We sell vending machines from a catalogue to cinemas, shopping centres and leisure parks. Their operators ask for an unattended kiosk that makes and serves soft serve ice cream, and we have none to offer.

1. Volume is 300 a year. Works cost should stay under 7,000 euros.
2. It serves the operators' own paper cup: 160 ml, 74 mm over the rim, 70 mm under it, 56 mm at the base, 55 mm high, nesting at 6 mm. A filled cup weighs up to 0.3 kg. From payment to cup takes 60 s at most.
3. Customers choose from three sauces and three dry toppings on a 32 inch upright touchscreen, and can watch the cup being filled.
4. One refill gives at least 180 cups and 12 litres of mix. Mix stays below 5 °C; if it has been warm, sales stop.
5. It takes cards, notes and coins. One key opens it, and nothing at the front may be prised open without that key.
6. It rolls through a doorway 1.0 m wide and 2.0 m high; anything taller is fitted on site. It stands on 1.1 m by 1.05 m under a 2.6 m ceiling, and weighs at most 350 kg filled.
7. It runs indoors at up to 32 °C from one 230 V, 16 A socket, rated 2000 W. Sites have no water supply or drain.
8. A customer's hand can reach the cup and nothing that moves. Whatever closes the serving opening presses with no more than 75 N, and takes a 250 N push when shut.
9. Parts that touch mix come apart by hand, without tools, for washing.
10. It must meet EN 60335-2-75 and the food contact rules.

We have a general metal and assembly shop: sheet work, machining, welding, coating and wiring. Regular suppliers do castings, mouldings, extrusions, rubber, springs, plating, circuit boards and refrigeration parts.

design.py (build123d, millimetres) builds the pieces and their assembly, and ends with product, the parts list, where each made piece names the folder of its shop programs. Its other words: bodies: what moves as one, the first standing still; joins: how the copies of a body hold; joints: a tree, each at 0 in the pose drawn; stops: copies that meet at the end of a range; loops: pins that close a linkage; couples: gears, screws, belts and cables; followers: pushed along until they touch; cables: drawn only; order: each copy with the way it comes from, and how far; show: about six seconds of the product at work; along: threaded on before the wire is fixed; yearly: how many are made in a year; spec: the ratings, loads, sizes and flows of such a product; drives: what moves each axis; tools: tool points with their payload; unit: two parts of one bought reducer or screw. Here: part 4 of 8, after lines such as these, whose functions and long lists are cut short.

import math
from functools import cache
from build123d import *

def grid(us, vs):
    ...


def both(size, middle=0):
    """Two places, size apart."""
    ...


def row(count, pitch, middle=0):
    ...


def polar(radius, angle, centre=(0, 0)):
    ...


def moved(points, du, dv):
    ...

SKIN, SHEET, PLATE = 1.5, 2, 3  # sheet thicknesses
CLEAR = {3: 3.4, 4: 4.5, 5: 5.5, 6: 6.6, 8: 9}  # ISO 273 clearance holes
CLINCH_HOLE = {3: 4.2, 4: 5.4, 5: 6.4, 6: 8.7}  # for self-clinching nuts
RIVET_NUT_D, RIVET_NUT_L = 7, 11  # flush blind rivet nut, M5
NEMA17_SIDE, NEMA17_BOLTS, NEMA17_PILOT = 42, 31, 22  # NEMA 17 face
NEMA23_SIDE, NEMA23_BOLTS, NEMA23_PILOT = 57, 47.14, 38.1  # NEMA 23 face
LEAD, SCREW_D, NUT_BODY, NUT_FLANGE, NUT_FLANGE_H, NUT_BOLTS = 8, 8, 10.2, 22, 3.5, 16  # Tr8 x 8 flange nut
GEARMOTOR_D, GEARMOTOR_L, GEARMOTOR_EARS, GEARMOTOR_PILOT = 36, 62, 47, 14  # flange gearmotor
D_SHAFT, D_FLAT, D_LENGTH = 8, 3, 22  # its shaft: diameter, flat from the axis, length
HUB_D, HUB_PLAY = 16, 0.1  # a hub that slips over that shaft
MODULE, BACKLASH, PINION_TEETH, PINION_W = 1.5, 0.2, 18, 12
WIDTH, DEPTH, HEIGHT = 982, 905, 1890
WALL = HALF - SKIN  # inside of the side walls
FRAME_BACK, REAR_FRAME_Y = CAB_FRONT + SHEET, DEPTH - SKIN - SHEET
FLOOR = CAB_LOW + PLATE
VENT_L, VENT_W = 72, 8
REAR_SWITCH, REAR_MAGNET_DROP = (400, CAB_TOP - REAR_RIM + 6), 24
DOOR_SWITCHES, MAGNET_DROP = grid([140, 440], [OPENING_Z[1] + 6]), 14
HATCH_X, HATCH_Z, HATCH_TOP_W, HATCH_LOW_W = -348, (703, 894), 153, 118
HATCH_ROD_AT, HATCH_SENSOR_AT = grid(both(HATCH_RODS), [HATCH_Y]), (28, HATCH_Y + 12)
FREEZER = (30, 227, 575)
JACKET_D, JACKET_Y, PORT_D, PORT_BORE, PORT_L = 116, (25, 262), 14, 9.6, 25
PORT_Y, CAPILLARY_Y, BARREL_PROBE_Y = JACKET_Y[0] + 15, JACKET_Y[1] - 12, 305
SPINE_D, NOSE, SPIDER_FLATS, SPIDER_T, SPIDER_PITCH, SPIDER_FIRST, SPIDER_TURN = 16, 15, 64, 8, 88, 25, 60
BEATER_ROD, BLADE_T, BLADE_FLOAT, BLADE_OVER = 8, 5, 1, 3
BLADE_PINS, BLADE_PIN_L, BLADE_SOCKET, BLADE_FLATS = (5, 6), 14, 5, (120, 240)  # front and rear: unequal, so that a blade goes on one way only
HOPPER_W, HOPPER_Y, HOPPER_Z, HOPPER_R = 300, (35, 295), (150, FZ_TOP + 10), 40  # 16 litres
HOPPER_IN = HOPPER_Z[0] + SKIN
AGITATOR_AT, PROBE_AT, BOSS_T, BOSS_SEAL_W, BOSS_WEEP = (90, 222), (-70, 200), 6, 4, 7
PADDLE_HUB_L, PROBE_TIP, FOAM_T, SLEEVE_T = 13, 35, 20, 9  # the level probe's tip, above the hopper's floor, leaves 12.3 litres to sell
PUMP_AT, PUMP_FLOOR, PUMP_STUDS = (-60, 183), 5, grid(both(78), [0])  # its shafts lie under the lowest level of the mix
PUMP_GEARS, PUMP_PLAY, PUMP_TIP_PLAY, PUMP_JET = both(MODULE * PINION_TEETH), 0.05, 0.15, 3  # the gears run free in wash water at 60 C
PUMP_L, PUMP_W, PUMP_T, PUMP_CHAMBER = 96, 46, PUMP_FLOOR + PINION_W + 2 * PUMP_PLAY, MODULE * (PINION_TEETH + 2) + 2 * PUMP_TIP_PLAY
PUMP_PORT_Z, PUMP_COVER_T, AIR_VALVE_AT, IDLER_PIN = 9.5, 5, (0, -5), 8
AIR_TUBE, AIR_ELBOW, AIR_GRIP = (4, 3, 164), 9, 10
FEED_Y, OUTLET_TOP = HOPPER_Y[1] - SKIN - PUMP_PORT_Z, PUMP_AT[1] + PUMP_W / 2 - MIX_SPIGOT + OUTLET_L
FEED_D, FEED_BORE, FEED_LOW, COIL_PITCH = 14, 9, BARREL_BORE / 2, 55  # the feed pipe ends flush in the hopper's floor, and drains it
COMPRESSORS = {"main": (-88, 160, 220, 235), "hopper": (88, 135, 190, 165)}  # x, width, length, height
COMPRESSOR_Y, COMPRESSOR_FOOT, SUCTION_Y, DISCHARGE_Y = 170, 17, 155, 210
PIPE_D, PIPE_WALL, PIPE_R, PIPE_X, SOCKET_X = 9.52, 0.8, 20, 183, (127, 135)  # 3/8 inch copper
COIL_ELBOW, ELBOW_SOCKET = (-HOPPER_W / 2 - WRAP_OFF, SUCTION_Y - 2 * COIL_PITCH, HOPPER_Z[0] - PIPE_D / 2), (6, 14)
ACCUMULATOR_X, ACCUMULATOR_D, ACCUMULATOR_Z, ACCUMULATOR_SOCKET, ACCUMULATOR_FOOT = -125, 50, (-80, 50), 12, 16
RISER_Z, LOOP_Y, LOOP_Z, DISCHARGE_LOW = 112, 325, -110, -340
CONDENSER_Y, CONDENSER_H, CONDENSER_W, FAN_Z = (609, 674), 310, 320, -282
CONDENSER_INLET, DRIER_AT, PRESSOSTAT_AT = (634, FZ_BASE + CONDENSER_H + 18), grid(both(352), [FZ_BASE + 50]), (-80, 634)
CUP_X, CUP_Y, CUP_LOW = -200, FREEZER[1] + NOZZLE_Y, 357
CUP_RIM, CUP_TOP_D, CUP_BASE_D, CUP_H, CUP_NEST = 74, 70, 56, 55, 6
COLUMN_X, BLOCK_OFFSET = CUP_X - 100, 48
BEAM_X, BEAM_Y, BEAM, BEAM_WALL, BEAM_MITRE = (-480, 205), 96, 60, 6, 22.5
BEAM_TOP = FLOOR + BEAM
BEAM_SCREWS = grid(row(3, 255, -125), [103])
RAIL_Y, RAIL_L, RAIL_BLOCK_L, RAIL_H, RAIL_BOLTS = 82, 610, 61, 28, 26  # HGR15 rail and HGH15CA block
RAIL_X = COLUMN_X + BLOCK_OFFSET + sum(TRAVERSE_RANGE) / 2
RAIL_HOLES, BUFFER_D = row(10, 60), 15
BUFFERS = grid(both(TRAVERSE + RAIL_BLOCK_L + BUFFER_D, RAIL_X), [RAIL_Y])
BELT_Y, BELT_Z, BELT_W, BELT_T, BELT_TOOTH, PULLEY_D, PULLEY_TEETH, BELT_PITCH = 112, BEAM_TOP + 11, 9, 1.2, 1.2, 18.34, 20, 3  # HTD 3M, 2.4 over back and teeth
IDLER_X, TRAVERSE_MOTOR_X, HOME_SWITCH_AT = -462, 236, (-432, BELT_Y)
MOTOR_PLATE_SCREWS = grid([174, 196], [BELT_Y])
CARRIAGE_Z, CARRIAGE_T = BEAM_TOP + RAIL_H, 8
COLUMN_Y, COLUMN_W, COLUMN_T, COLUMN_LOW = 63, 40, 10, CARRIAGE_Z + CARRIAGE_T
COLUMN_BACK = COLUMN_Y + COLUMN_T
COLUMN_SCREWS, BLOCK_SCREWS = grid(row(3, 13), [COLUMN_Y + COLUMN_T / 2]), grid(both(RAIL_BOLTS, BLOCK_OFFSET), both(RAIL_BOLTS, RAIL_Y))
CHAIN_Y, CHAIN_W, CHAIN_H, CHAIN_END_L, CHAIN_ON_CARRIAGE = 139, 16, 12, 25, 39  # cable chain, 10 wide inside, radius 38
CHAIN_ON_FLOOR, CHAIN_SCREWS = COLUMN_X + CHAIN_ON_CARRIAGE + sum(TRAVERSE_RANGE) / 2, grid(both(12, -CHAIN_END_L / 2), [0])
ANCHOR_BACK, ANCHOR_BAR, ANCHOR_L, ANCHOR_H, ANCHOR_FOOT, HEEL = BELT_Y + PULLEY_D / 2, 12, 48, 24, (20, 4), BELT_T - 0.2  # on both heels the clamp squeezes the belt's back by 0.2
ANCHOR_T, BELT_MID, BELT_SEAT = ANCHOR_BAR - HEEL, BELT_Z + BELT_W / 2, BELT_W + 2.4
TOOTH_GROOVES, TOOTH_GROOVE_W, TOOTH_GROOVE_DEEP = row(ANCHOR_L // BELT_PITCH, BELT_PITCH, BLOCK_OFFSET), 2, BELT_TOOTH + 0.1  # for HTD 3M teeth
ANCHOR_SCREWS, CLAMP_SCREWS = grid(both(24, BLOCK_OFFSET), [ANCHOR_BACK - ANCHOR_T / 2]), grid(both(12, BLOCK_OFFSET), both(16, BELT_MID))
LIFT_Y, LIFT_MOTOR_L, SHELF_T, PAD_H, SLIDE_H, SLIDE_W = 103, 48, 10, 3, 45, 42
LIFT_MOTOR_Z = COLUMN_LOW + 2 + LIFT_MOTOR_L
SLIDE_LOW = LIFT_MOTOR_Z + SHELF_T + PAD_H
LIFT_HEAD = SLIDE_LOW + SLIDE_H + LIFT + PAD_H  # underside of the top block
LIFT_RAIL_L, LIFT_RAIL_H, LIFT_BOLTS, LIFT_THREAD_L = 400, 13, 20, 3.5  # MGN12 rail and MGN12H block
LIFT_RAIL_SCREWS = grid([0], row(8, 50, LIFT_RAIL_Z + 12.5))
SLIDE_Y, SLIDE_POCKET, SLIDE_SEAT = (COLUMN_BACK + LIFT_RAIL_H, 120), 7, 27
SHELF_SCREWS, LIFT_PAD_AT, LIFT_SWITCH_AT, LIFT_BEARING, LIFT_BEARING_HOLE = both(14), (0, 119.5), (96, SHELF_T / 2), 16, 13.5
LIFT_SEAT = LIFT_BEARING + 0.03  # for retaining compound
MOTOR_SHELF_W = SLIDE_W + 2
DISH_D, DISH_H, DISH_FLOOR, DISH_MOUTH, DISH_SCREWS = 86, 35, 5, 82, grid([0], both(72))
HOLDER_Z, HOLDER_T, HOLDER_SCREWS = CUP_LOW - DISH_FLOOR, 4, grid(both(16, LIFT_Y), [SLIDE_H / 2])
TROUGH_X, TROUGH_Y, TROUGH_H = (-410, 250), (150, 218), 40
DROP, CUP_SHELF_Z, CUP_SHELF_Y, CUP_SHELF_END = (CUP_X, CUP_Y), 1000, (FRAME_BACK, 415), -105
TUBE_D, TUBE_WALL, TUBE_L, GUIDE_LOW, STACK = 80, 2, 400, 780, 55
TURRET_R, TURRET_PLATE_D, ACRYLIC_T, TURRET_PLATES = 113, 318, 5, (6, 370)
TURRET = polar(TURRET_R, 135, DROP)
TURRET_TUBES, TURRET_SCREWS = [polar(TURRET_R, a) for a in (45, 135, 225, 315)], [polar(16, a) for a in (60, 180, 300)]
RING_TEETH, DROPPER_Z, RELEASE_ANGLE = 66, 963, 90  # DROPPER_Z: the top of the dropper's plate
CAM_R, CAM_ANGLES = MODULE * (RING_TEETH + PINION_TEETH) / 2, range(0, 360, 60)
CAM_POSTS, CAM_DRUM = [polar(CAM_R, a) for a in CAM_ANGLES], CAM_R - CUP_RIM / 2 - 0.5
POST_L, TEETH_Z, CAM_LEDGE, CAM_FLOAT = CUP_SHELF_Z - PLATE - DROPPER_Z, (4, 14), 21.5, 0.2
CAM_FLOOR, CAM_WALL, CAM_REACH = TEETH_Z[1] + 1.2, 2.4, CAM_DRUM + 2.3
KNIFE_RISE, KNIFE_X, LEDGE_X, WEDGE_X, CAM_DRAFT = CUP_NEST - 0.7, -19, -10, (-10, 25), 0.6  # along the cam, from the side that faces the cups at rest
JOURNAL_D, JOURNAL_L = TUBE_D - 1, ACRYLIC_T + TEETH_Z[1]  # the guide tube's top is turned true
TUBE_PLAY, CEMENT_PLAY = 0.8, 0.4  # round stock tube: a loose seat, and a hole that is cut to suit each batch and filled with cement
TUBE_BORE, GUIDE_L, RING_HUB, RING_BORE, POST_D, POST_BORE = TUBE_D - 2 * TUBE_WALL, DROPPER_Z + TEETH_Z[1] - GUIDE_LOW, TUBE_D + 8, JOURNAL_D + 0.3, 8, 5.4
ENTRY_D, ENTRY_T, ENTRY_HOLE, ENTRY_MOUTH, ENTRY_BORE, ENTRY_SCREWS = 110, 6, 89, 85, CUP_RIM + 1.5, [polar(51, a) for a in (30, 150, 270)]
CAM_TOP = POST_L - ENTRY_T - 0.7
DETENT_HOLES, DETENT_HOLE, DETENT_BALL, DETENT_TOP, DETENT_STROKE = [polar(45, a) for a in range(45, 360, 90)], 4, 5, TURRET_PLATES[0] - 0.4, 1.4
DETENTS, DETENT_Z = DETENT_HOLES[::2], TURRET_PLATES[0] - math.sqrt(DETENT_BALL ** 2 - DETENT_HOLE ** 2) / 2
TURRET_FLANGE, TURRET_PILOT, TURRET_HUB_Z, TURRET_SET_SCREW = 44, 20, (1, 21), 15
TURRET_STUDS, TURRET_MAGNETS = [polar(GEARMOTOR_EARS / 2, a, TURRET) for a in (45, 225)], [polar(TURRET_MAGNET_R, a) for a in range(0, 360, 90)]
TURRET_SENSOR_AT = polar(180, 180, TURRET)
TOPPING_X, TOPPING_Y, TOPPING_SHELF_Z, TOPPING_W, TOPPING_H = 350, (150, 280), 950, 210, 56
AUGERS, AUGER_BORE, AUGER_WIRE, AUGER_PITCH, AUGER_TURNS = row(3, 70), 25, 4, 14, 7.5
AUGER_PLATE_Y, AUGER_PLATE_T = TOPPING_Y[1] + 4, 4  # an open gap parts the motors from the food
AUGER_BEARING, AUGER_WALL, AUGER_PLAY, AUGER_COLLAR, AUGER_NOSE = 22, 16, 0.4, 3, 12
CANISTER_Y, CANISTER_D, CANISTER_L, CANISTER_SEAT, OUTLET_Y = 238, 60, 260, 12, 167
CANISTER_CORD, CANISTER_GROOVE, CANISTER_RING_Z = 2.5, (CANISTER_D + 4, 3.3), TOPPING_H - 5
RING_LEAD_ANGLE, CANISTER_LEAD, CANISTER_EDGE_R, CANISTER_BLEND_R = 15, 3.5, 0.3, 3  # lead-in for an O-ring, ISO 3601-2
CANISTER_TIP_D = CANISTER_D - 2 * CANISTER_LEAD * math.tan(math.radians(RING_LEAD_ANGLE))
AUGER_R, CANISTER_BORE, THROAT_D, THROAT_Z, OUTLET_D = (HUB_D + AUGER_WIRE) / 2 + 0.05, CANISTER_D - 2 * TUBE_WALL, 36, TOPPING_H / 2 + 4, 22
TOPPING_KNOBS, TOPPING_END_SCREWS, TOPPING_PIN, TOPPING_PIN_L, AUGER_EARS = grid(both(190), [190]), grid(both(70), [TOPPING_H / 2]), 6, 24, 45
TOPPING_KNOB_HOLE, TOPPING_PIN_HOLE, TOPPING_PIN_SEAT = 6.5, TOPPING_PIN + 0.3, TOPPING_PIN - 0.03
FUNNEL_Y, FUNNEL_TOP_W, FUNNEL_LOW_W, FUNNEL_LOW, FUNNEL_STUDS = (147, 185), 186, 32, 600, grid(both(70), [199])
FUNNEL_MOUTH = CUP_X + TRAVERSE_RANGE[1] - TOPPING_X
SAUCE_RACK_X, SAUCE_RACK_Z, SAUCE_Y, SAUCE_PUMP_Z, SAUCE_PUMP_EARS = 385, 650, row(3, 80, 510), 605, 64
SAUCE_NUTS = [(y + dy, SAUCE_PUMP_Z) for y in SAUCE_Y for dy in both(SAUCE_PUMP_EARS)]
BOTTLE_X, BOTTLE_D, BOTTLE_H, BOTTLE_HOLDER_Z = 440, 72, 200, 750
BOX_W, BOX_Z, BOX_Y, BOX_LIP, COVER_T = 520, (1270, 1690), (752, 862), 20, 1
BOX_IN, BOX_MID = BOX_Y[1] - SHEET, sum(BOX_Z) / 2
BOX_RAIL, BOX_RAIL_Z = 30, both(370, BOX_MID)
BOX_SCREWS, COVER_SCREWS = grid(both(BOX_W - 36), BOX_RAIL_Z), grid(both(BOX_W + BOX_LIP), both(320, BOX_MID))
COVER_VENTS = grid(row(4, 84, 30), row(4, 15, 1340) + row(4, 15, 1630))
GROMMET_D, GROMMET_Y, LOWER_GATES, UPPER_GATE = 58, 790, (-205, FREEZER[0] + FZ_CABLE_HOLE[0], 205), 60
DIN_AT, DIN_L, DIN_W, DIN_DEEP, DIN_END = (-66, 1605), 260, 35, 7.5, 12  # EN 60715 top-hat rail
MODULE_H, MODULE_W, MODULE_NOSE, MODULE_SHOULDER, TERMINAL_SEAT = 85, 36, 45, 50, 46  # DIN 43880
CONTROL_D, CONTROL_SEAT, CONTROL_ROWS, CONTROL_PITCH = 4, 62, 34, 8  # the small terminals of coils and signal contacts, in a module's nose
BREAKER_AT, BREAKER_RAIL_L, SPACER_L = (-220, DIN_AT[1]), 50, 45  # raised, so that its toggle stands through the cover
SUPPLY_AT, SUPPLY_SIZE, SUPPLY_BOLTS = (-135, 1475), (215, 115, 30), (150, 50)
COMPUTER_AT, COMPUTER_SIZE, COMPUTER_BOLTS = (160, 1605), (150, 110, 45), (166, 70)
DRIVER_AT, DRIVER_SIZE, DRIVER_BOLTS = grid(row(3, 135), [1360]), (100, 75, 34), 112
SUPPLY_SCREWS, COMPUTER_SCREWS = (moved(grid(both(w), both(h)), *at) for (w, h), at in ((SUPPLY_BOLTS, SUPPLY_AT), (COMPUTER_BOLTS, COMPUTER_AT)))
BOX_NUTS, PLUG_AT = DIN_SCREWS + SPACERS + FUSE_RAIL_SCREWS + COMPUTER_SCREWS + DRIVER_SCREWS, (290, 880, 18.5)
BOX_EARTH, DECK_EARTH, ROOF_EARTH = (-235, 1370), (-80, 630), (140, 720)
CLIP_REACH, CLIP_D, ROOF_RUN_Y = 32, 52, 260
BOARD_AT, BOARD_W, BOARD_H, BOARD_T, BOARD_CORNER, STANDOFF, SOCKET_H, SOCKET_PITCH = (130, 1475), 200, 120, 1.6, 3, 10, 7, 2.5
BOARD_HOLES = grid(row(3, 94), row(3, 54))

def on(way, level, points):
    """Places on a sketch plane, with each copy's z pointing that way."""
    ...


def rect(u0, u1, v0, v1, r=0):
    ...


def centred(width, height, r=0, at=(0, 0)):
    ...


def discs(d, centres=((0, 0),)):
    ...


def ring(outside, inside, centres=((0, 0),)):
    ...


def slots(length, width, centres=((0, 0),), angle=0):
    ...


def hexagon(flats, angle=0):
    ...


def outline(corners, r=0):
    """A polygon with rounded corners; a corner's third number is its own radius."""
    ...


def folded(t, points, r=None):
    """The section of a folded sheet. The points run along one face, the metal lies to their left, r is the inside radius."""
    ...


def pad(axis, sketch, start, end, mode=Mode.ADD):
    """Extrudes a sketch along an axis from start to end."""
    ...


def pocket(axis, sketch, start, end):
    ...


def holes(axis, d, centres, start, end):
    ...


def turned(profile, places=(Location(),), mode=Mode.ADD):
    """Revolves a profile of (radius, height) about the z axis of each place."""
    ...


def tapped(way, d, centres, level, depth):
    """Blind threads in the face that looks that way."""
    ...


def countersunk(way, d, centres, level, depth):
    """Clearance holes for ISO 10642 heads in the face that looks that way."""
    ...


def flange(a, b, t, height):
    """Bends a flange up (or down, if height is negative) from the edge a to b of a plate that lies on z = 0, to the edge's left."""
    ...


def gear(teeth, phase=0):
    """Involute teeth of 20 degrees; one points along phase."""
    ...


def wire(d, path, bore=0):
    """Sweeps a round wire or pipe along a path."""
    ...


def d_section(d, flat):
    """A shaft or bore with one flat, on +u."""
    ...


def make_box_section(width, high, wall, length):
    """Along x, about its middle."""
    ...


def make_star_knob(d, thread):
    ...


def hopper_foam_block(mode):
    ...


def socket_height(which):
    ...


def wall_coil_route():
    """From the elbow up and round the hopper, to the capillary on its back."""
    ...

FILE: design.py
def pipe_route(name):
    """The corners of each refrigerant line. Long loops let the compressors shake on their mounts."""
    which, line = name.split()
    side = math.copysign(1, COMPRESSORS[which][0])
    inner, outer, z = side * SOCKET_X[0], side * PIPE_X, socket_height(which)
    if line == "discharge":
        loop = [(DISCHARGE_Y, z), *grid([DISCHARGE_Y, CONDENSER_INLET[0]], [DISCHARGE_LOW]), CONDENSER_INLET]
        return [(inner, *loop[0]), *[(outer, *corner) for corner in loop], (inner, *loop[-1])]
    if line == "riser":
        return [(0, PORT_Y, JACKET_D / 2 + 11), (0, PORT_Y, RISER_Z), (ACCUMULATOR_X, PORT_Y, RISER_Z), (ACCUMULATOR_X, PORT_Y, ACCUMULATOR_Z[1] - ACCUMULATOR_SOCKET)]
    if line == "wall":
        return wall_coil_route()
    start = [(inner, SUCTION_Y, z), (outer, SUCTION_Y, z)]
    if which == "main":
        hairpin = [(outer, SUCTION_Y), (outer, LOOP_Y), (ACCUMULATOR_X, LOOP_Y), (ACCUMULATOR_X, PORT_Y)]
        return start + [(x, y, LOOP_Z) for x, y in hairpin] + [(ACCUMULATOR_X, PORT_Y, ACCUMULATOR_Z[0] + ACCUMULATOR_SOCKET)]
    rows = [SUCTION_Y - k * COIL_PITCH for k in range(3)]
    return start + [(x, y, COIL_ELBOW[2]) for y, ends in zip(rows, ((outer, -125), (-125, 120), (120, COIL_ELBOW[0] + ELBOW_SOCKET[0]))) for x in ends]


def make_pipe(name, radius=PIPE_R):
    with BuildLine() as path:
        FilletPolyline(*pipe_route(name), radius=radius)
    with BuildPart() as p:
        wire(PIPE_D, path.wire(), PIPE_D - 2 * PIPE_WALL)
    return p.part


def make_sleeve(name):
    """Slit foam tube on a cold line; its seam and its ends are glued, so that no damp air reaches the copper."""
    (x, y, z), *bends, _ = pipe_route(name)
    mouth = (math.copysign(SOCKET_X[1], x), y, z)
    corners = {"main riser": [(x, y, JACKET_D / 2 - SHEET + PORT_L), *bends, (ACCUMULATOR_X, PORT_Y, ACCUMULATOR_Z[1])],
               "main suction": [mouth, *bends, (ACCUMULATOR_X, PORT_Y, ACCUMULATOR_Z[0])],
               "hopper suction": [mouth, *bends[:3]]}[name]
    with BuildLine() as path:
        FilletPolyline(*corners, radius=PIPE_R)
    with BuildPart() as p:
        wire(PIPE_D + 2 * SLEEVE_T, path.wire(), PIPE_D + 0.1)
        hopper_foam_block(Mode.SUBTRACT)
    return p.part


# ---------------------------------------------------------------- Cup carrier

def make_beam():
    """Its left end is mitred to clear the cabinet's round edge."""
    with BuildPart() as p:
        pad("X", centred(BEAM, BEAM, BEAM_WALL, (BEAM_Y, BEAM / 2)), *BEAM_X)
        pocket("X", centred(BEAM - 2 * BEAM_WALL, BEAM - 2 * BEAM_WALL, 0, (BEAM_Y, BEAM / 2)), *BEAM_X)
        pocket("Y", outline([(BEAM_X[0], BEAM), (BEAM_X[0], 0), (BEAM_X[0] + BEAM * math.tan(math.radians(BEAM_MITRE)), 0)]), *both(BEAM, BEAM_Y))
        top = (BEAM - BEAM_WALL, BEAM)
        holes("Z", CLEAR[6], BEAM_SCREWS, 0, BEAM_WALL)
        holes("Z", 12, BEAM_SCREWS, *top)
        holes("Z", 4, grid([RAIL_X + x for x in RAIL_HOLES], [RAIL_Y]) + BUFFERS, *top)
        holes("Z", 5, MOTOR_PLATE_SCREWS + [(IDLER_X, BELT_Y)], *top)
        holes("Z", 3, [HOME_SWITCH_AT], *top)
    return p.part


def waisted(width, high, waist):
    """A profile rail's section; the block's balls run in the waist."""
    half = [(width / 2, 0), (width / 2, 0.45 * high), (width / 2 - waist, 0.55 * high), (width / 2 - waist, 0.7 * high), (width / 2, 0.8 * high), (width / 2, high)]
    return outline(half + [(-u, v) for u, v in half[::-1]])


def make_profile_rail(width, high, length, spots, bore, head, sunk):
    """Along x, about its middle."""
    with BuildPart() as p:
        pad("X", waisted(width, high, width / 10), *both(length))
        holes("Z", bore, grid(spots, [0]), 0, high)
        holes("Z", head, grid(spots, [0]), high - sunk, high)
    return p.part


def make_rail_block(rail_width, rail_high, width, high, length, bolts, thread, deep):
    with BuildPart() as p:
        pad("X", rect(*both(width), 0.3 * rail_high, high, 1), *both(length))
        pocket("X", waisted(rail_width + 0.1, rail_high + 0.05, rail_width / 10), *both(length))
        holes("Z", thread, grid(both(bolts), both(bolts)), high - deep, high)
    return p.part


@cache
def make_buffer():
    with BuildPart() as p:
        turned([(0, -8), (2, -8), (2, 0), (BUFFER_D / 2, 0), (BUFFER_D / 2, 18, 2), (0, 18)])
    return p.part


def make_traverse_motor_plate():
    """Its slots tension the belt."""
    at = (TRAVERSE_MOTOR_X, BELT_Y)
    with BuildPart() as p:
        pad("Z", centred(60, 60, 5, at), 0, PLATE)
        pad("Z", rect(MOTOR_PLATE_SCREWS[0][0] - 12, at[0], *both(24, BELT_Y), 4), 0, PLATE)
        holes("Z", NEMA23_PILOT + 0.3, [at], 0, PLATE)
        holes("Z", CLEAR[4], grid(both(NEMA23_BOLTS, at[0]), both(NEMA23_BOLTS, at[1])), 0, PLATE)
        pocket("Z", slots(11, CLEAR[5], MOTOR_PLATE_SCREWS), 0, PLATE)
    return p.part


def make_traverse_shaft():
    with BuildPart() as p:
        pad("Z", discs(6.35), -52, 3)
        pad("Z", d_section(6.35, 2.7), 3, 21)
    return p.part


def pulley_rim(bore):
    """Flanges and teeth round the belt, whose lower edge is z = 0."""
    radius = PULLEY_D / 2
    return [(bore / 2, -1.5), (11.5, -1.5), (11.5, -0.5), (radius, -0.5), (radius, BELT_W + 0.5), (11.5, BELT_W + 0.5), (11.5, BELT_W + 1.5), (bore / 2, BELT_W + 1.5)]


def make_pulley():
    with BuildPart() as p:
        turned(pulley_rim(6.4))
        pad("Z", ring(17.4, 6.4), -7.5, -1.5)
        holes("X", 3, [(0, -4.5)], 0, 10)
    return p.part


def make_idler():
    with BuildPart() as p:
        turned(pulley_rim(8.1))
    return p.part


def make_idler_sleeve():
    with BuildPart() as p:
        turned([(2.6, BEAM_TOP - BELT_Z), (6, BEAM_TOP - BELT_Z), (6, -1.6), (4, -1.6), (4, BELT_W + 1.6), (6, BELT_W + 1.6), (6, BELT_W + 3), (2.6, BELT_W + 3)])
    return p.part


def make_belt():
    span, middle = TRAVERSE_MOTOR_X - IDLER_X, [((TRAVERSE_MOTOR_X + IDLER_X) / 2, BELT_Y)]
    with BuildPart() as p:
        pad("Z", slots(span + PULLEY_D + 2 * BELT_T, PULLEY_D + 2 * BELT_T, middle), 0, BELT_W)
        pocket("Z", slots(span + PULLEY_D, PULLEY_D, middle), 0, BELT_W)
    return p.part


def make_carriage():
    """This and the lift's pieces have x = 0 at the column's middle."""
    with BuildPart() as p:
        pad("Z", rect(-22, BLOCK_OFFSET + 22, COLUMN_Y, 152, 4), 0, CARRIAGE_T)
        holes("Z", CLEAR[5], COLUMN_SCREWS, 0, CARRIAGE_T)
        holes("Z", CLEAR[4], BLOCK_SCREWS + ANCHOR_SCREWS, 0, CARRIAGE_T)
        pocket("Z", rect(-40, CHAIN_ON_CARRIAGE - CHAIN_END_L - 5, CHAIN_Y - 11, 170, 4), 0, CARRIAGE_T)
        holes("Z", 3, moved(CHAIN_SCREWS, CHAIN_ON_CARRIAGE, CHAIN_Y), 0, CARRIAGE_T)
    return p.part


@cache
def make_chain_end():
    """End bracket of the cable chain, which grips the leads; the links leave along x."""
    with BuildPart() as p:
        pad("X", rect(*both(CHAIN_W), 0, CHAIN_H), -CHAIN_END_L, 0)
        pocket("X", rect(*both(CHAIN_W - 4), 2.5, CHAIN_H), -CHAIN_END_L, 0)
        countersunk("+Z", 3, CHAIN_SCREWS, 2.5, 2.5)
    return p.part


def make_belt_anchor():
    """The belt's teeth lie in its grooves, between two heels. Its foot is cut back, so that its end passes over the home switch."""
    (foot, foot_h), front, low = ANCHOR_FOOT, ANCHOR_BACK - ANCHOR_T, CARRIAGE_Z - ANCHOR_H
    with BuildPart() as groove:
        pad("Y", slots(BELT_W + TOOTH_GROOVE_W, TOOTH_GROOVE_W, angle=90), -TOOTH_GROOVE_DEEP, 0)
        fillet(groove.faces().sort_by(Axis.Y)[0].edges(), 0.48 * TOOTH_GROOVE_W)
    with BuildPart() as p:
        pad("Y", rect(*both(ANCHOR_L, BLOCK_OFFSET), low + foot_h, CARRIAGE_Z), front, ANCHOR_BACK + HEEL)
        pad("Y", rect(*both(foot, BLOCK_OFFSET), low, low + foot_h), front, ANCHOR_BACK + HEEL)
        pocket("Y", centred(ANCHOR_L, BELT_SEAT, at=(BLOCK_OFFSET, BELT_MID)), ANCHOR_BACK, ANCHOR_BACK + HEEL)
        with Locations(*[(x, ANCHOR_BACK, BELT_MID) for x in TOOTH_GROOVES]):
            add(groove.part, mode=Mode.SUBTRACT)
        tapped("+Z", 4, ANCHOR_SCREWS, CARRIAGE_Z, 10)
        holes("Y", 3, CLAMP_SCREWS, front, ANCHOR_BACK + HEEL)
    return p.part


def make_belt_clamp():
    """Two screws above the belt and two below draw it flat onto the anchor's heels."""
    with BuildPart() as p:
        pad("Y", centred(36, ANCHOR_H - 1, 2, (BLOCK_OFFSET, BELT_MID)), 0, PLATE)
        holes("Y", CLEAR[3], CLAMP_SCREWS, 0, PLATE)
    return p.part


def make_column():
    with BuildPart() as p:
        pad("Z", rect(*both(COLUMN_W), COLUMN_Y, COLUMN_BACK), COLUMN_LOW, LIFT_HEAD + SHELF_T)
        tapped("-Z", 5, COLUMN_SCREWS, COLUMN_LOW, 14)
        holes("Y", 3, LIFT_RAIL_SCREWS, COLUMN_Y, COLUMN_BACK)
        countersunk("-Y", 4, grid(SHELF_SCREWS, [LIFT_MOTOR_Z + SHELF_T / 2, LIFT_HEAD + SHELF_T / 2]), COLUMN_Y, COLUMN_T)
    return p.part


def lift_shelf(width):
    """The blank of the motor shelf and of the top block."""
    pad("Z", rect(*both(width), COLUMN_BACK, 125), 0, SHELF_T)
    tapped("-Y", 4, grid(SHELF_SCREWS, [SHELF_T / 2]), COLUMN_BACK, 11)


def make_motor_shelf():
    with BuildPart() as p:
        lift_shelf(MOTOR_SHELF_W)
        tapped("+X", 3, [LIFT_SWITCH_AT], MOTOR_SHELF_W / 2, 7)
        holes("Z", NEMA17_PILOT + 0.1, [(0, LIFT_Y)], 0, SHELF_T)
        holes("Z", CLEAR[3], grid(both(NEMA17_BOLTS), both(NEMA17_BOLTS, LIFT_Y)), 0, SHELF_T)
    return p.part


def make_top_block():
    with BuildPart() as p:
        lift_shelf(COLUMN_W)
        holes("Z", LIFT_BEARING_HOLE, [(0, LIFT_Y)], 0, SHELF_T)
        holes("Z", LIFT_SEAT, [(0, LIFT_Y)], SHELF_T - 5, SHELF_T)  # seat of a 688 bearing
    return p.part


@cache
def make_pad():
    with BuildPart() as p:
        pad("Z", discs(10), -PAD_H, 0)
    return p.part


def make_lift_slide():
    front, back = SLIDE_Y
    bolts = grid(both(LIFT_BOLTS), both(LIFT_BOLTS, SLIDE_H / 2))
    with BuildPart() as p:
        pad("Z", rect(*both(SLIDE_W), front, back), 0, SLIDE_H)
        holes("Z", NUT_BODY + 0.1, [(0, LIFT_Y)], 0, SLIDE_H)
        holes("Z", NUT_FLANGE + 1, [(0, LIFT_Y)], SLIDE_H - SLIDE_POCKET, SLIDE_H)
        tapped("+Z", 3, grid([0], both(NUT_BOLTS, LIFT_Y)), SLIDE_H - SLIDE_POCKET, 8)
        holes("Y", CLEAR[3], bolts, front, back)
        holes("Y", 6, bolts, front + SLIDE_SEAT, back)
        tapped("+X", 4, HOLDER_SCREWS, SLIDE_W / 2, 9)
    return p.part


def make_cup_holder():
    """Carries the cup seat, and stays under the booth's floor; the foot of its leg is the lift switch's target."""
    seat, top, leg = (CUP_X - COLUMN_X, CUP_Y), HOLDER_Z - SLIDE_LOW, SLIDE_W / 2
    near, far = both(32, LIFT_Y)
    with BuildPart() as p:
        pad("Y", folded(HOLDER_T, [(leg + 12, top), (leg, top), (leg, SLIDE_H / 2 - 11)]), near, far)
        pad("Z", outline([(leg + 10, near, 0), (60, near, 30), (seat[0] + 28, seat[1] - 30, 0), (seat[0] - 34, seat[1] + 22, 0), (48, far, 14), (leg + 10, far, 0)]), top - HOLDER_T, top)
        pad("Z", discs(DISH_D, [seat]), top - HOLDER_T, top)
        holes("Z", CUP_BASE_D, [seat], top - HOLDER_T, top)
        holes("Z", CLEAR[4], moved(DISH_SCREWS, *seat), top - HOLDER_T, top)
        holes("X", CLEAR[4], HOLDER_SCREWS, leg, leg + HOLDER_T)
    return p.part


def dish_profile():
    """The cup seat's inside, from its mouth down."""
    foot = CUP_BASE_D / 2 + 0.5
    return [(DISH_MOUTH / 2, DISH_H), (foot + 1.5, DISH_FLOOR + 10), (foot, DISH_FLOOR)]


def make_cup_seat():
    """Its cone is wider than the guide tube, and leads a dropped cup onto the closed floor."""
    with BuildPart() as p:
        turned([(0, 0), (DISH_D / 2, 0), (DISH_D / 2, DISH_H), *dish_profile(), (0, DISH_FLOOR)])
        tapped("-Z", 4, DISH_SCREWS, 0, 10)
    return p.part


@cache
def make_cups(count):
    """A paper cup, or a nested stack."""
    body, rim, top = CUP_TOP_D / 2, CUP_RIM / 2, CUP_H + (count - 1) * CUP_NEST
    rims = [point for k in range(count) for z in [CUP_H + k * CUP_NEST] for point in ((body, z - 3), (rim, z - 1.5), (body, z))]
    with BuildPart() as p:
        turned([(0, 0), (CUP_BASE_D / 2, 0), *rims, (body - 0.8, top), (CUP_BASE_D / 2 - 0.8, top - CUP_H + 1), (0, top - CUP_H + 1)])
    return p.part


def make_drip_trough():
    (left, right), (front, back) = TROUGH_X, TROUGH_Y
    with BuildPart() as p:
        pad("X", folded(SKIN, [(front, TROUGH_H), (front, 0), (back, 0), (back, TROUGH_H)]), left, right)
    return p.part


@cache
def make_trough_end():
    with BuildPart() as p:
        pad("X", rect(*TROUGH_Y, 0, TROUGH_H, 2 * SKIN), 0, SKIN)
    return p.part


# ---------------------------------------------------------------- Cup magazine and dropper

def make_cup_shelf():
    front, back = CUP_SHELF_Y
    with BuildPart() as p:
        pad("X", folded(PLATE, [(back, -28), (back, 0), (front, 0), (front, -28)]), -WALL, CUP_SHELF_END)
        holes("Z", ENTRY_HOLE, [DROP], -PLATE, 0)
        countersunk("+Z", 3, moved(ENTRY_SCREWS, *DROP), 0, PLATE)
        holes("Z", 8.4, moved(DETENTS, *TURRET), -PLATE, 0)
        holes("Z", GEARMOTOR_PILOT + 0.2, [TURRET], -PLATE, 0)
        holes("Z", 4, TURRET_STUDS, -PLATE, 0)
        holes("Z", 3, [TURRET_SENSOR_AT], -PLATE, 0)
        holes("Z", 5, moved(CAM_POSTS, *DROP), -PLATE, 0)
    return p.part


def entry_profiles():
    """The entry ring's outside and its cone, both from the top."""
    spigot, top = ENTRY_HOLE / 2 - 0.2, PLATE - 0.2
    return [(spigot, top), (spigot, 0), (ENTRY_D / 2, 0), (ENTRY_D / 2, -ENTRY_T)], [(ENTRY_MOUTH / 2, top), (ENTRY_BORE / 2, 0.5 - ENTRY_T), (ENTRY_BORE / 2, -ENTRY_T)]


def make_entry_ring():
    """Covers the tops of the cams, and leads a new stack in between them."""
    outside, cone = entry_profiles()
    with BuildPart() as p:
        turned(outside + cone[::-1])
        holes("Z", 3, ENTRY_SCREWS, -ENTRY_T, 0)
    return p.part


@cache
def make_detent():
    """Spring plunger, hanging under its mouth; the ball drops into the turret's plate at each tube."""
    with BuildPart() as p:
        pad("Z", discs(8), -16, 0)
        holes("Z", DETENT_BALL + 0.1, [(0, 0)], -DETENT_BALL, 0)
    return p.part


@cache
def make_detent_ball():
    with BuildPart() as p:
        Sphere(DETENT_BALL / 2)
    return p.part


def make_guide_tube():
    """Its turned top is the cup ring's journal."""
    with BuildPart() as p:
        pad("Z", ring(TUBE_D, TUBE_BORE), 0, GUIDE_L - JOURNAL_L)
        pad("Z", ring(JOURNAL_D, TUBE_BORE), GUIDE_L - JOURNAL_L, GUIDE_L)
    return p.part


def make_dropper_plate():
    motor = polar(CAM_R, RELEASE_ANGLE)
    with BuildPart() as p:
        pad("Z", ring(164, JOURNAL_D + 0.2), -ACRYLIC_T, 0)
        holes("Z", CLEAR[5], CAM_POSTS, -ACRYLIC_T, 0)
        holes("Z", GEARMOTOR_PILOT + 0.2, [motor], -ACRYLIC_T, 0)
        holes("Z", CLEAR[4], [polar(GEARMOTOR_EARS / 2, RELEASE_ANGLE + a, motor) for a in (90, 270)], -ACRYLIC_T, 0)
    return p.part


def make_cup_ring():
    """Runs on the top of the guide tube."""
    with BuildPart() as p:
        pad("Z", discs(RING_HUB), CAM_FLOAT, TEETH_Z[0])
        pad("Z", gear(RING_TEETH), *TEETH_Z)
        holes("Z", RING_BORE, [(0, 0)], 0, TEETH_Z[1])
    return p.part

@cache
def make_cup_cam():
    """The stack stands on the ledge. As the ledge runs out, the knife holds the second rim, and the wedge strips the lowest cup by 8, to 5 under the ledge."""
    root, hub, floor, top = CAM_DRUM - 1, POST_D / 2 + 0.2 + CAM_WALL, CAM_FLOOR + CAM_WALL, POST_L - 0.3
    ledge = [(root, CAM_LEDGE - 2), (CAM_REACH, CAM_LEDGE - 1.4), (CAM_REACH, CAM_LEDGE - 0.2), (root, CAM_LEDGE + 0.1)]
    (start, end), knife = WEDGE_X, CAM_LEDGE + KNIFE_RISE - 0.8
    rib = [(start, knife), (end, CAM_FLOOR), (30, CAM_FLOOR), (30, floor), (end, floor), ((start + end) / 2, (knife + floor + CAM_WALL) / 2), ((start + end) / 2, knife)]
    with BuildPart() as wedge:
        extrude(Plane.XZ * outline(rib), 30, both=True, taper=CAM_DRAFT)
        pad("Z", ring(2 * CAM_REACH, 2 * root), 0, top, Mode.INTERSECT)
    with BuildPart() as p:
        turned(moved(ledge, 0, KNIFE_RISE))
        pocket("Z", outline(moved([(0, 0), (1, -30), (-30, -30), (-30, 30), (1, 30)], KNIFE_X, 0)), CAM_LEDGE, top)
        turned(ledge)
        pocket("Z", outline(moved([(0, 0), (-1, 30), (50, 30), (50, -30), (-1, -30)], LEDGE_X, 0)), CAM_FLOOR, CAM_LEDGE + 0.2)
        add(wedge.part)
        pad("Z", gear(PINION_TEETH, 180 / PINION_TEETH), CAM_FLOOR - 8, CAM_FLOOR)
        turned([(0, CAM_FLOOR - 8), (9.5, CAM_FLOOR - 8), (9.3, CAM_FLOOR), (0, CAM_FLOOR)], mode=Mode.SUBTRACT)
        turned([(0, CAM_FLOAT), (hub - 0.3, CAM_FLOAT), (hub, CAM_FLOOR), (CAM_DRUM, CAM_FLOOR), (CAM_DRUM, CAM_TOP - 1.5), (CAM_DRUM - 0.7, CAM_TOP),
                (CAM_DRUM - CAM_WALL + 0.3, CAM_TOP), (CAM_DRUM - CAM_WALL, floor, 1), (hub, floor, 1), (hub - 0.3, top), (0, top)])
        holes("Z", POST_D + 0.4, [(0, 0)], 0, POST_L)
    return p.part


@cache
def make_turret_plate():
    with BuildPart() as p:
        pad("Z", ring(TURRET_PLATE_D, TURRET_PILOT + 0.2), 0, ACRYLIC_T)
        holes("Z", TUBE_D + CEMENT_PLAY, TURRET_TUBES, 0, ACRYLIC_T)
        holes("Z", DETENT_HOLE, DETENT_HOLES, 0, ACRYLIC_T)
        holes("Z", CLEAR[4], TURRET_SCREWS, 0, ACRYLIC_T)
    return p.part


def make_turret_hub():
    (low, top), bore, rim, pilot = TURRET_HUB_Z, D_SHAFT / 2, TURRET_FLANGE / 2, TURRET_PILOT / 2
    with BuildPart() as p:
        turned([(bore, low), (rim, low), (rim, TURRET_PLATES[0]), (pilot, TURRET_PLATES[0]), (pilot, top), (bore, top)])
        holes("Z", 4, TURRET_SCREWS, 0, TURRET_PLATES[0])
        holes("X", 4, [(0, TURRET_SET_SCREW)], 0, pilot)
    return p.part


# ---------------------------------------------------------------- Toppings and sauces

def make_topping_shelf():
    with BuildPart() as p:
        pad("X", folded(PLATE, [(362, -28), (362, 0), (132, 0), (132, -28)]), -TOPPING_W / 2 - 5, WALL - TOPPING_X)
        pocket("Z", slots(AUGERS[2] - AUGERS[0] + 28, 28, [(0, OUTLET_Y)]), -PLATE, 0)
        holes("Z", 5, FUNNEL_STUDS, -PLATE, 0)
        holes("Z", CLINCH_HOLE[5], TOPPING_KNOBS, -PLATE, 0)
    return p.part


def auger_motor_screws():
    return [polar(GEARMOTOR_EARS / 2, AUGER_EARS + a, (x, TOPPING_H / 2)) for x in AUGERS for a in (0, 180)]


def make_topping_block():
    """With its two knobs undone it slides forward off the motors, and is carried out with augers and full canisters. It comes apart by hand for washing."""
    (front, back), (groove, width), axes, seats = TOPPING_Y, CANISTER_GROOVE, grid(AUGERS, [TOPPING_H / 2]), grid(AUGERS, [CANISTER_Y])
    with BuildPart() as p:
        pad("Z", rect(*both(TOPPING_W), front, back), 0, TOPPING_H)
        holes("Y", AUGER_BORE, axes, front, back - AUGER_WALL)
        holes("Y", AUGER_BEARING, axes, front, back)
        holes("Z", CANISTER_D + TUBE_PLAY, seats, TOPPING_H - CANISTER_SEAT, TOPPING_H)
        holes("Z", groove, seats, *both(width, CANISTER_RING_Z))
        holes("Z", THROAT_D, seats, THROAT_Z, TOPPING_H)
        holes("Z", OUTLET_D, grid(AUGERS, [OUTLET_Y]), 0, TOPPING_H / 2)
        holes("Z", TOPPING_KNOB_HOLE, TOPPING_KNOBS, 0, TOPPING_H)
        tapped("-Y", 5, TOPPING_END_SCREWS, front, 15)
        holes("Y", TOPPING_PIN_HOLE, TOPPING_END_SCREWS, AUGER_PLATE_Y + AUGER_PLATE_T - TOPPING_PIN_L, back)
    return p.part


@cache
def make_hand_screw(length):
    """Star knob with an M5 stud."""
    with BuildPart() as p:
        add(make_star_knob(30, 5))
        pad("Z", discs(5), -length, 20)
    return p.part


def make_topping_cover():
    with BuildPart() as p:
        pad("Y", rect(*both(TOPPING_W), 1, TOPPING_H, 3), -PLATE, 0)
        holes("Y", CLEAR[5], TOPPING_END_SCREWS, -PLATE, 0)
    return p.part


def make_auger_plate():
    """Stands on the shelf with the motors; two pins lead the block onto their shafts, and stop it."""
    (left, right), shafts = both(TOPPING_W), grid(AUGERS, [TOPPING_H / 2])
    with BuildPart() as p:
        pad("Y", outline([(left, 0), (right, 0), (right, TOPPING_H, 3), (left, TOPPING_H, 3)]), 0, AUGER_PLATE_T)
        holes("Y", TOPPING_PIN_SEAT, TOPPING_END_SCREWS, 0, AUGER_PLATE_T)
        holes("Y", GEARMOTOR_PILOT, shafts, 0, AUGER_PLATE_T)
        holes("Y", 4, auger_motor_screws(), 0, AUGER_PLATE_T)
    return p.part


def auger_hub_profile():
    """From the motor's end: journal and collar."""
    journal, collar = (AUGER_BEARING - AUGER_PLAY) / 2, (AUGER_BORE - AUGER_PLAY) / 2
    return [(journal - 1, 0), (journal, 1), (journal, AUGER_WALL + 0.1), (collar, AUGER_WALL + 0.1), (collar, AUGER_WALL + AUGER_COLLAR)]


@cache
def make_auger_hub():
    """Slips over the shaft's flat. It runs in the block's rear wall, and the auger's thrust presses its collar on that wall, which shuts the bore."""
    profile = auger_hub_profile()
    with BuildPart() as p:
        turned([(0, 0), *profile, (0, profile[-1][1])])
        pocket("Z", d_section(D_SHAFT + 2 * HUB_PLAY, D_FLAT + HUB_PLAY), 0, profile[-1][1])
    return p.part


@cache
def make_auger_nose():
    """Welded all round on the hub, it closes the shaft's socket and carries the wire."""
    with BuildPart() as p:
        pad("Z", discs(HUB_D), 0, AUGER_NOSE)
    return p.part


@cache
def make_auger():
    with BuildPart() as p:
        sweep(Plane.XZ * discs(AUGER_WIRE, [(AUGER_R, 0)]), Edge.make_helix(AUGER_PITCH, AUGER_PITCH * AUGER_TURNS, AUGER_R), is_frenet=True)
    return p.part


@cache
def make_canister():
    """Its lower end is a cone with rounded edges, which opens the seal as it goes in."""
    inner, tip, outer = CANISTER_BORE / 2, CANISTER_TIP_D / 2, CANISTER_D / 2
    with BuildPart() as p:
        turned([(inner, 0), (tip, 0, CANISTER_EDGE_R), (outer, CANISTER_LEAD, CANISTER_BLEND_R), (outer, CANISTER_L), (inner, CANISTER_L)])
    return p.part


def lid_profiles():
    """The canister lid's plug from below, and its chamfer from above."""
    plug, rim = CANISTER_BORE / 2 - 0.2, CANISTER_D / 2 + 1
    return [(plug - 1, -8), (plug, -7), (plug, 0), (rim, 0)], [(rim - 1, 5), (rim, 4)]


@cache
def make_canister_lid():
    plug, rim = lid_profiles()
    with BuildPart() as p:
        turned([(0, plug[0][1]), *plug, *rim[::-1], (0, rim[0][1])])
    return p.part


def funnel_corners():
    """In the funnel's own plane, y = 0 under the shelf."""
    low = FUNNEL_LOW - TOPPING_SHELF_Z + PLATE
    (a, b), (d, c) = both(FUNNEL_LOW_W, FUNNEL_MOUTH), both(FUNNEL_TOP_W)
    return [(a, low), (b, low), (c, -2 * SKIN - 2), (d, -2 * SKIN - 2)]


def make_funnel():
    a, b, c, d = funnel_corners()
    deep = FUNNEL_Y[1] - FUNNEL_Y[0] - SKIN
    with BuildPart() as p:
        pad("Z", outline([a, b, c, d]), 0, SKIN)
        pad("Z", rect(-60, 60, c[1] - 1, -2 * SKIN), 0, SKIN)
        for start, end in ((b, c), (d, a)):
            step = (Vector(end) - Vector(start)).normalized() * 2
            flange(Vector(start) + step, Vector(end) - step, SKIN, deep)
        flange((60, -2 * SKIN), (-60, -2 * SKIN), SKIN, -26)
        holes("Y", CLEAR[5], [(x, FUNNEL_Y[1] - y) for x, y in FUNNEL_STUDS], -SKIN, 0)
    return p.part


def make_funnel_front():
    a, b, c, d = funnel_corners()
    with BuildPart() as p:
        pad("Z", outline([(a[0] - 3, a[1]), (b[0] + 3.5, b[1]), (c[0] + 3.5, c[1]), (d[0] - 3, d[1])], 2), 0, SKIN)
    return p.part


def make_sauce_rack():
    with BuildPart() as p:
        pad("Y", folded(SHEET, [(WALL, SAUCE_RACK_Z), (SAUCE_RACK_X, SAUCE_RACK_Z), (SAUCE_RACK_X, SAUCE_PUMP_Z - 42)]), SAUCE_Y[0] - 48, SAUCE_Y[2] + 48)
        holes("X", GEARMOTOR_D + 1, grid(SAUCE_Y, [SAUCE_PUMP_Z]), SAUCE_RACK_X, SAUCE_RACK_X + SHEET)
        holes("X", CLINCH_HOLE[4], SAUCE_NUTS, SAUCE_RACK_X, SAUCE_RACK_X + SHEET)
    return p.part


def make_bottle_holder():
    with BuildPart() as p:
        pad("Z", rect(SAUCE_RACK_X + 8, WALL, SAUCE_Y[0] - 48, SAUCE_Y[2] + 48), 0, SHEET)
        holes("Z", BOTTLE_D + 1, grid([BOTTLE_X], SAUCE_Y), 0, SHEET)
    return p.part


@cache
def make_bottle():
    radius = BOTTLE_D / 2
    outside = [(0, 0), (radius, 0, 5), (radius, BOTTLE_H - 45, 15), (19, BOTTLE_H - 20), (19, BOTTLE_H), (4, BOTTLE_H)]
    inside = [(4, BOTTLE_H - 2), (17, BOTTLE_H - 2), (17, BOTTLE_H - 21), (radius - 1.5, BOTTLE_H - 46, 14), (radius - 1.5, 1.5, 4), (0, 1.5)]
    with BuildPart() as p:
        turned(outside + inside)
    return p.part


@cache
def make_sauce_pump():
    """Head, ears and motor of a peristaltic pump; the hose's two ends point along y."""
    with BuildPart() as p:
        pad("Z", discs(GEARMOTOR_D), -GEARMOTOR_L, 0)
        pad("Z", slots(SAUCE_PUMP_EARS + 12, 16), 0, 3)
        pad("Z", discs(52), 0, 28)
        pad("Y", discs(7, grid(both(28), [15])), 0, 40)
        holes("Z", CLEAR[4], grid(both(SAUCE_PUMP_EARS), [0]), 0, 3)
        holes("Z", 42, [(0, 0)], 4, 26)
        holes("Z", 6.1, [(0, 0)], -20, 4)
    return p.part


@cache
def make_pump_rotor():
    with BuildPart() as p:
        pad("Z", discs(6), -19.9, 5)
        pad("Z", discs(38), 4.1, 8)
        pad("Z", discs(13, [polar(12, a) for a in (0, 120, 240)]), 8, 25)
    return p.part


# ---------------------------------------------------------------- Electrics

@cache
def make_box_rail():
    """Along x, about its middle."""
    with BuildPart() as p:
        add(make_box_section(BOX_RAIL, BOX_RAIL, SHEET, 2 * WALL))
        holes("Y", RIVET_NUT_D, [(x, 0) for x, _ in BOX_SCREWS[::2]], -BOX_RAIL / 2, 0)
    return p.part


def make_electrical_box():
    (left, right), (front, back), (low, top) = both(BOX_W), BOX_Y, BOX_Z
    with BuildPart() as p:
        section = [(right + BOX_LIP, front), (right - SHEET, front), (right - SHEET, BOX_IN), (left + SHEET, BOX_IN), (left + SHEET, front), (left - BOX_LIP, front)]
        pad("Z", folded(SHEET, section[::-1]), low + 5, top - 5)
        pad("X", folded(SHEET, [(front, low), (back, low), (back, top), (front, top)]), left + 5, right - 5)
        holes("Y", CLEAR[5], BOX_SCREWS, BOX_IN, back)
        holes("Y", CLEAR[4], SUPPLY_SCREWS, BOX_IN, back)
        holes("Y", CLINCH_HOLE[4], BOX_NUTS, BOX_IN, back)
        holes("Y", 4.2, moved(BOARD_HOLES, *BOARD_AT), BOX_IN, back)
        holes("Y", 5, [BOX_EARTH], BOX_IN, back)
        holes("Y", CLINCH_HOLE[4], COVER_SCREWS, front, front + SHEET)
        holes("Z", GROMMET_D, grid(LOWER_GATES, [GROMMET_Y]), low, low + SHEET)
        holes("Z", GROMMET_D, [(UPPER_GATE, GROMMET_Y)], top - SHEET, top)
    return p.part


def make_box_cover():
    with BuildPart() as p:
        pad("Y", rect(*both(BOX_W + 2 * BOX_LIP), *BOX_Z, 6), -COVER_T, 0)
        pocket("Y", slots(VENT_L, 5, COVER_VENTS), -COVER_T, 0)
        holes("Y", CLEAR[4], COVER_SCREWS, -COVER_T, 0)
        pocket("Y", centred(MODULE_W + 2, MODULE_NOSE + 2, 0.5, BREAKER_AT), -COVER_T, 0)
    return p.part


@cache
def make_grommet(hole, bore, sheet):
    bore, groove = bore / 2, hole / 2
    with BuildPart() as p:
        turned([(bore, -2), (groove + 1, -2), (groove + 1, 0), (groove, 0), (groove, sheet), (groove + 1, sheet), (groove + 1, sheet + 2), (bore, sheet + 2)])
    return p.part


@cache
def make_loom_clip():
    """Its foot lies on x = 0, and the bundle runs along z."""
    with BuildPart() as p:
        pad("X", centred(28, 28, 2), 0, 3)
        pad("Z", centred(4, 8, at=(3.5, 0)), -5, 5)
        pad("Z", ring(CLIP_D + 4, CLIP_D, [(CLIP_REACH, 0)]), -5, 5)
    return p.part


def make_din_rail(length):
    """This and the units in the box stand on z = 0, the box's back."""
    with BuildPart() as p:
        pad("X", outline([(-13.5, 0), (13.5, 0), (13.5, DIN_DEEP - 1), (DIN_W / 2, DIN_DEEP - 1), (DIN_W / 2, DIN_DEEP), (12.5, DIN_DEEP), (12.5, 1),
                          (-12.5, 1), (-12.5, DIN_DEEP), (-DIN_W / 2, DIN_DEEP), (-DIN_W / 2, DIN_DEEP - 1), (-13.5, DIN_DEEP - 1)]), *both(length))
        holes("Z", CLEAR[4], grid(both(length - 2 * DIN_END), [0]), 0, 1)
    return p.part


@cache
def make_spacer():
    with BuildPart() as p:
        pad("Z", discs(4), -6, 0)
        pad("Z", hexagon(7), 0, SPACER_L)
        holes("Z", 4, [(0, 0)], SPACER_L - 8, SPACER_L)
    return p.part


@cache
def make_module(width, high, controls=0):
    """A DIN 43880 housing with its clip, and so many pairs of control terminals."""
    with BuildPart() as p:
        pad("Z", centred(width, MODULE_H), 4, MODULE_SHOULDER)
        pad("Z", centred(width, MODULE_NOSE), MODULE_SHOULDER, high)
        pocket("X", rect(*both(DIN_W - 2), 4, DIN_DEEP), *both(width))
        pocket("X", rect(*both(DIN_W), DIN_DEEP - 1, DIN_DEEP), *both(width))
        holes("Z", 6, grid(row(width // 18, 18), both(MODULE_H - 18)), TERMINAL_SEAT, MODULE_SHOULDER)
        if controls:
            holes("Z", CONTROL_D, grid(row(controls, CONTROL_PITCH), both(CONTROL_ROWS)), CONTROL_SEAT, high)
    return p.part


def make_supply():
    width, height, deep = SUPPLY_SIZE
    with BuildPart() as p:
        pad("Z", centred(width, height), 0, deep)
        pocket("Z", ring(56, 24, [(-45, 0)]), deep - 1, deep)
        holes("Z", 4, grid(*map(both, SUPPLY_BOLTS)), 0, 5)
    return p.part


def make_computer():
    width, height, deep = COMPUTER_SIZE
    with BuildPart() as p:
        pad("Z", centred(width, height, 3), 0, deep)
        pad("Z", centred(COMPUTER_BOLTS[0] + 14, height - 20, 3), 0, SHEET)
        pocket("Z", slots(60, 5, grid(row(13, 10), [-15]), 90), deep - 6, deep)
        holes("Z", CLEAR[4], grid(*map(both, COMPUTER_BOLTS)), 0, SHEET)
    return p.part


@cache
def make_driver():
    width, height, deep = DRIVER_SIZE
    with BuildPart() as p:
        pad("Z", centred(width, height, 2), 0, deep)
        pad("Z", centred(DRIVER_BOLTS + 10, height - 30, 2), 0, SHEET)
        holes("Z", CLEAR[4], grid(both(DRIVER_BOLTS), [0]), 0, SHEET)
    return p.part


def make_control_board():
    with BuildPart() as p:
        pad("Z", centred(BOARD_W, BOARD_H, BOARD_CORNER), 0, BOARD_T)
        holes("Z", 3.2, BOARD_HOLES, 0, BOARD_T)
    return p.part


def make_stop_button():
    """Head, bush and contact block; z = 0 is the panel's face."""
    with BuildPart() as p:
        turned([(0, -38), (11, -38), (11, 0), (14.5, 0), (14.5, 12), (9, 12), (9, 18), (20, 18), (20, 30, 8), (0, 30)])
    return p.part


def make_service_key():
    with BuildPart() as p:
        turned([(0, -38), (11, -38), (11, 0), (14.5, 0), (14.5, 10, 2), (0, 10)])
        pocket("Z", centred(2, 9), 2, 10)
    return p.part


def make_gland():
    """M20 x 1.5, its thread pointing to -z."""
    with BuildPart() as p:
        pad("Z", discs(20), -10, 0)
        pad("Z", hexagon(24), 0, 5)
        turned([(0, 5), (11.5, 5), (11.5, 22, 6), (0, 22)])
        holes("Z", 9, [(0, 0)], -10, 22)
    return p.part


def make_plug():
    """CEE 7/7; the cord enters at z = 0."""
    with BuildPart() as p:
        turned([(0, 0), (6, 0), (8, 18), (18.5, 32), (18.5, 52), (0, 52)])
        pad("Z", discs(4.8, grid(both(19), [0])), 52, 71)
    return p.part


@cache
def make_lock_nut(flats, bore, high):
    with BuildPart() as p:
        pad("Z", hexagon(flats), 0, high)
        holes("Z", bore, [(0, 0)], 0, high)
    return p.part


# ---------------------------------------------------------------- Assembly

AT_HATCH_SENSOR = Pos(HATCH_X, 0, 0) * Pos(*HATCH_SENSOR_AT)
IN_REAR_PANEL = Pos(0, DEPTH - SKIN, 0) * Rot(90, 0, 0)
REED_SWITCHES = [Pos(x, FRAME_BACK, z) for x, z in DOOR_SWITCHES] + [Pos(REAR_SWITCH[0], REAR_FRAME_Y, REAR_SWITCH[1]) * Rot(0, 0, 180)]
IN_FREEZER = Pos(*FREEZER)
ON_BEATER = IN_FREEZER * Rot(-90, 0, 0)
SPIDERS = [ON_BEATER * Pos(0, 0, SPIDER_FIRST + k * SPIDER_PITCH) * Rot(0, 0, k * (SPIDER_TURN + 180)) for k in range(4)]
BLADES = [p * Rot(0, 0, BLADE_FLATS[0]) for p in SPIDERS[:3]]
BLADE_REST = [BLADE_FLOAT, 0, 0]  # at a standstill the lowest blade lies on the bore
ON_PUMP = IN_FREEZER * Pos(PUMP_AT[0], HOPPER_Y[1] - SKIN, PUMP_AT[1]) * Rot(90, 0, 0)
PUMP_MOTOR = ON_PUMP * Pos(PUMP_GEARS[0], 0, -SKIN - BOSS_T)
ON_AIR_TUBE = ON_PUMP * Pos(0, AIR_VALVE_AT[1] + AIR_ELBOW, PUMP_T + PUMP_COVER_T + AIR_ELBOW) * Rot(-90, 0, 0)
ON_FEED = IN_FREEZER * Pos(0, FEED_Y, HOPPER_IN)
AGITATOR_MOTOR = IN_FREEZER * Pos(*AGITATOR_AT, HOPPER_Z[0] - BOSS_T)
AGITATOR_HUB = AGITATOR_MOTOR * Pos(0, 0, D_LENGTH - PADDLE_HUB_L)
ON_FAN = IN_FREEZER * Pos(0, CONDENSER_Y[0], FAN_Z) * Rot(90, 0, 0)
ON_COLUMN = Pos(COLUMN_X, 0, 0)
ON_SLIDE = Pos(COLUMN_X, 0, SLIDE_LOW)
HOLDER_SEATS = [ON_SLIDE * p for p in on("+X", SLIDE_W / 2 + HOLDER_T, HOLDER_SCREWS)] + on("-Z", HOLDER_Z - HOLDER_T, moved(DISH_SCREWS, CUP_X, CUP_Y))
CHAIN_ENDS = [Pos(CHAIN_ON_FLOOR, CHAIN_Y, FLOOR), ON_COLUMN * Pos(CHAIN_ON_CARRIAGE, CHAIN_Y, CARRIAGE_Z) * Rot(180, 0, 0)]
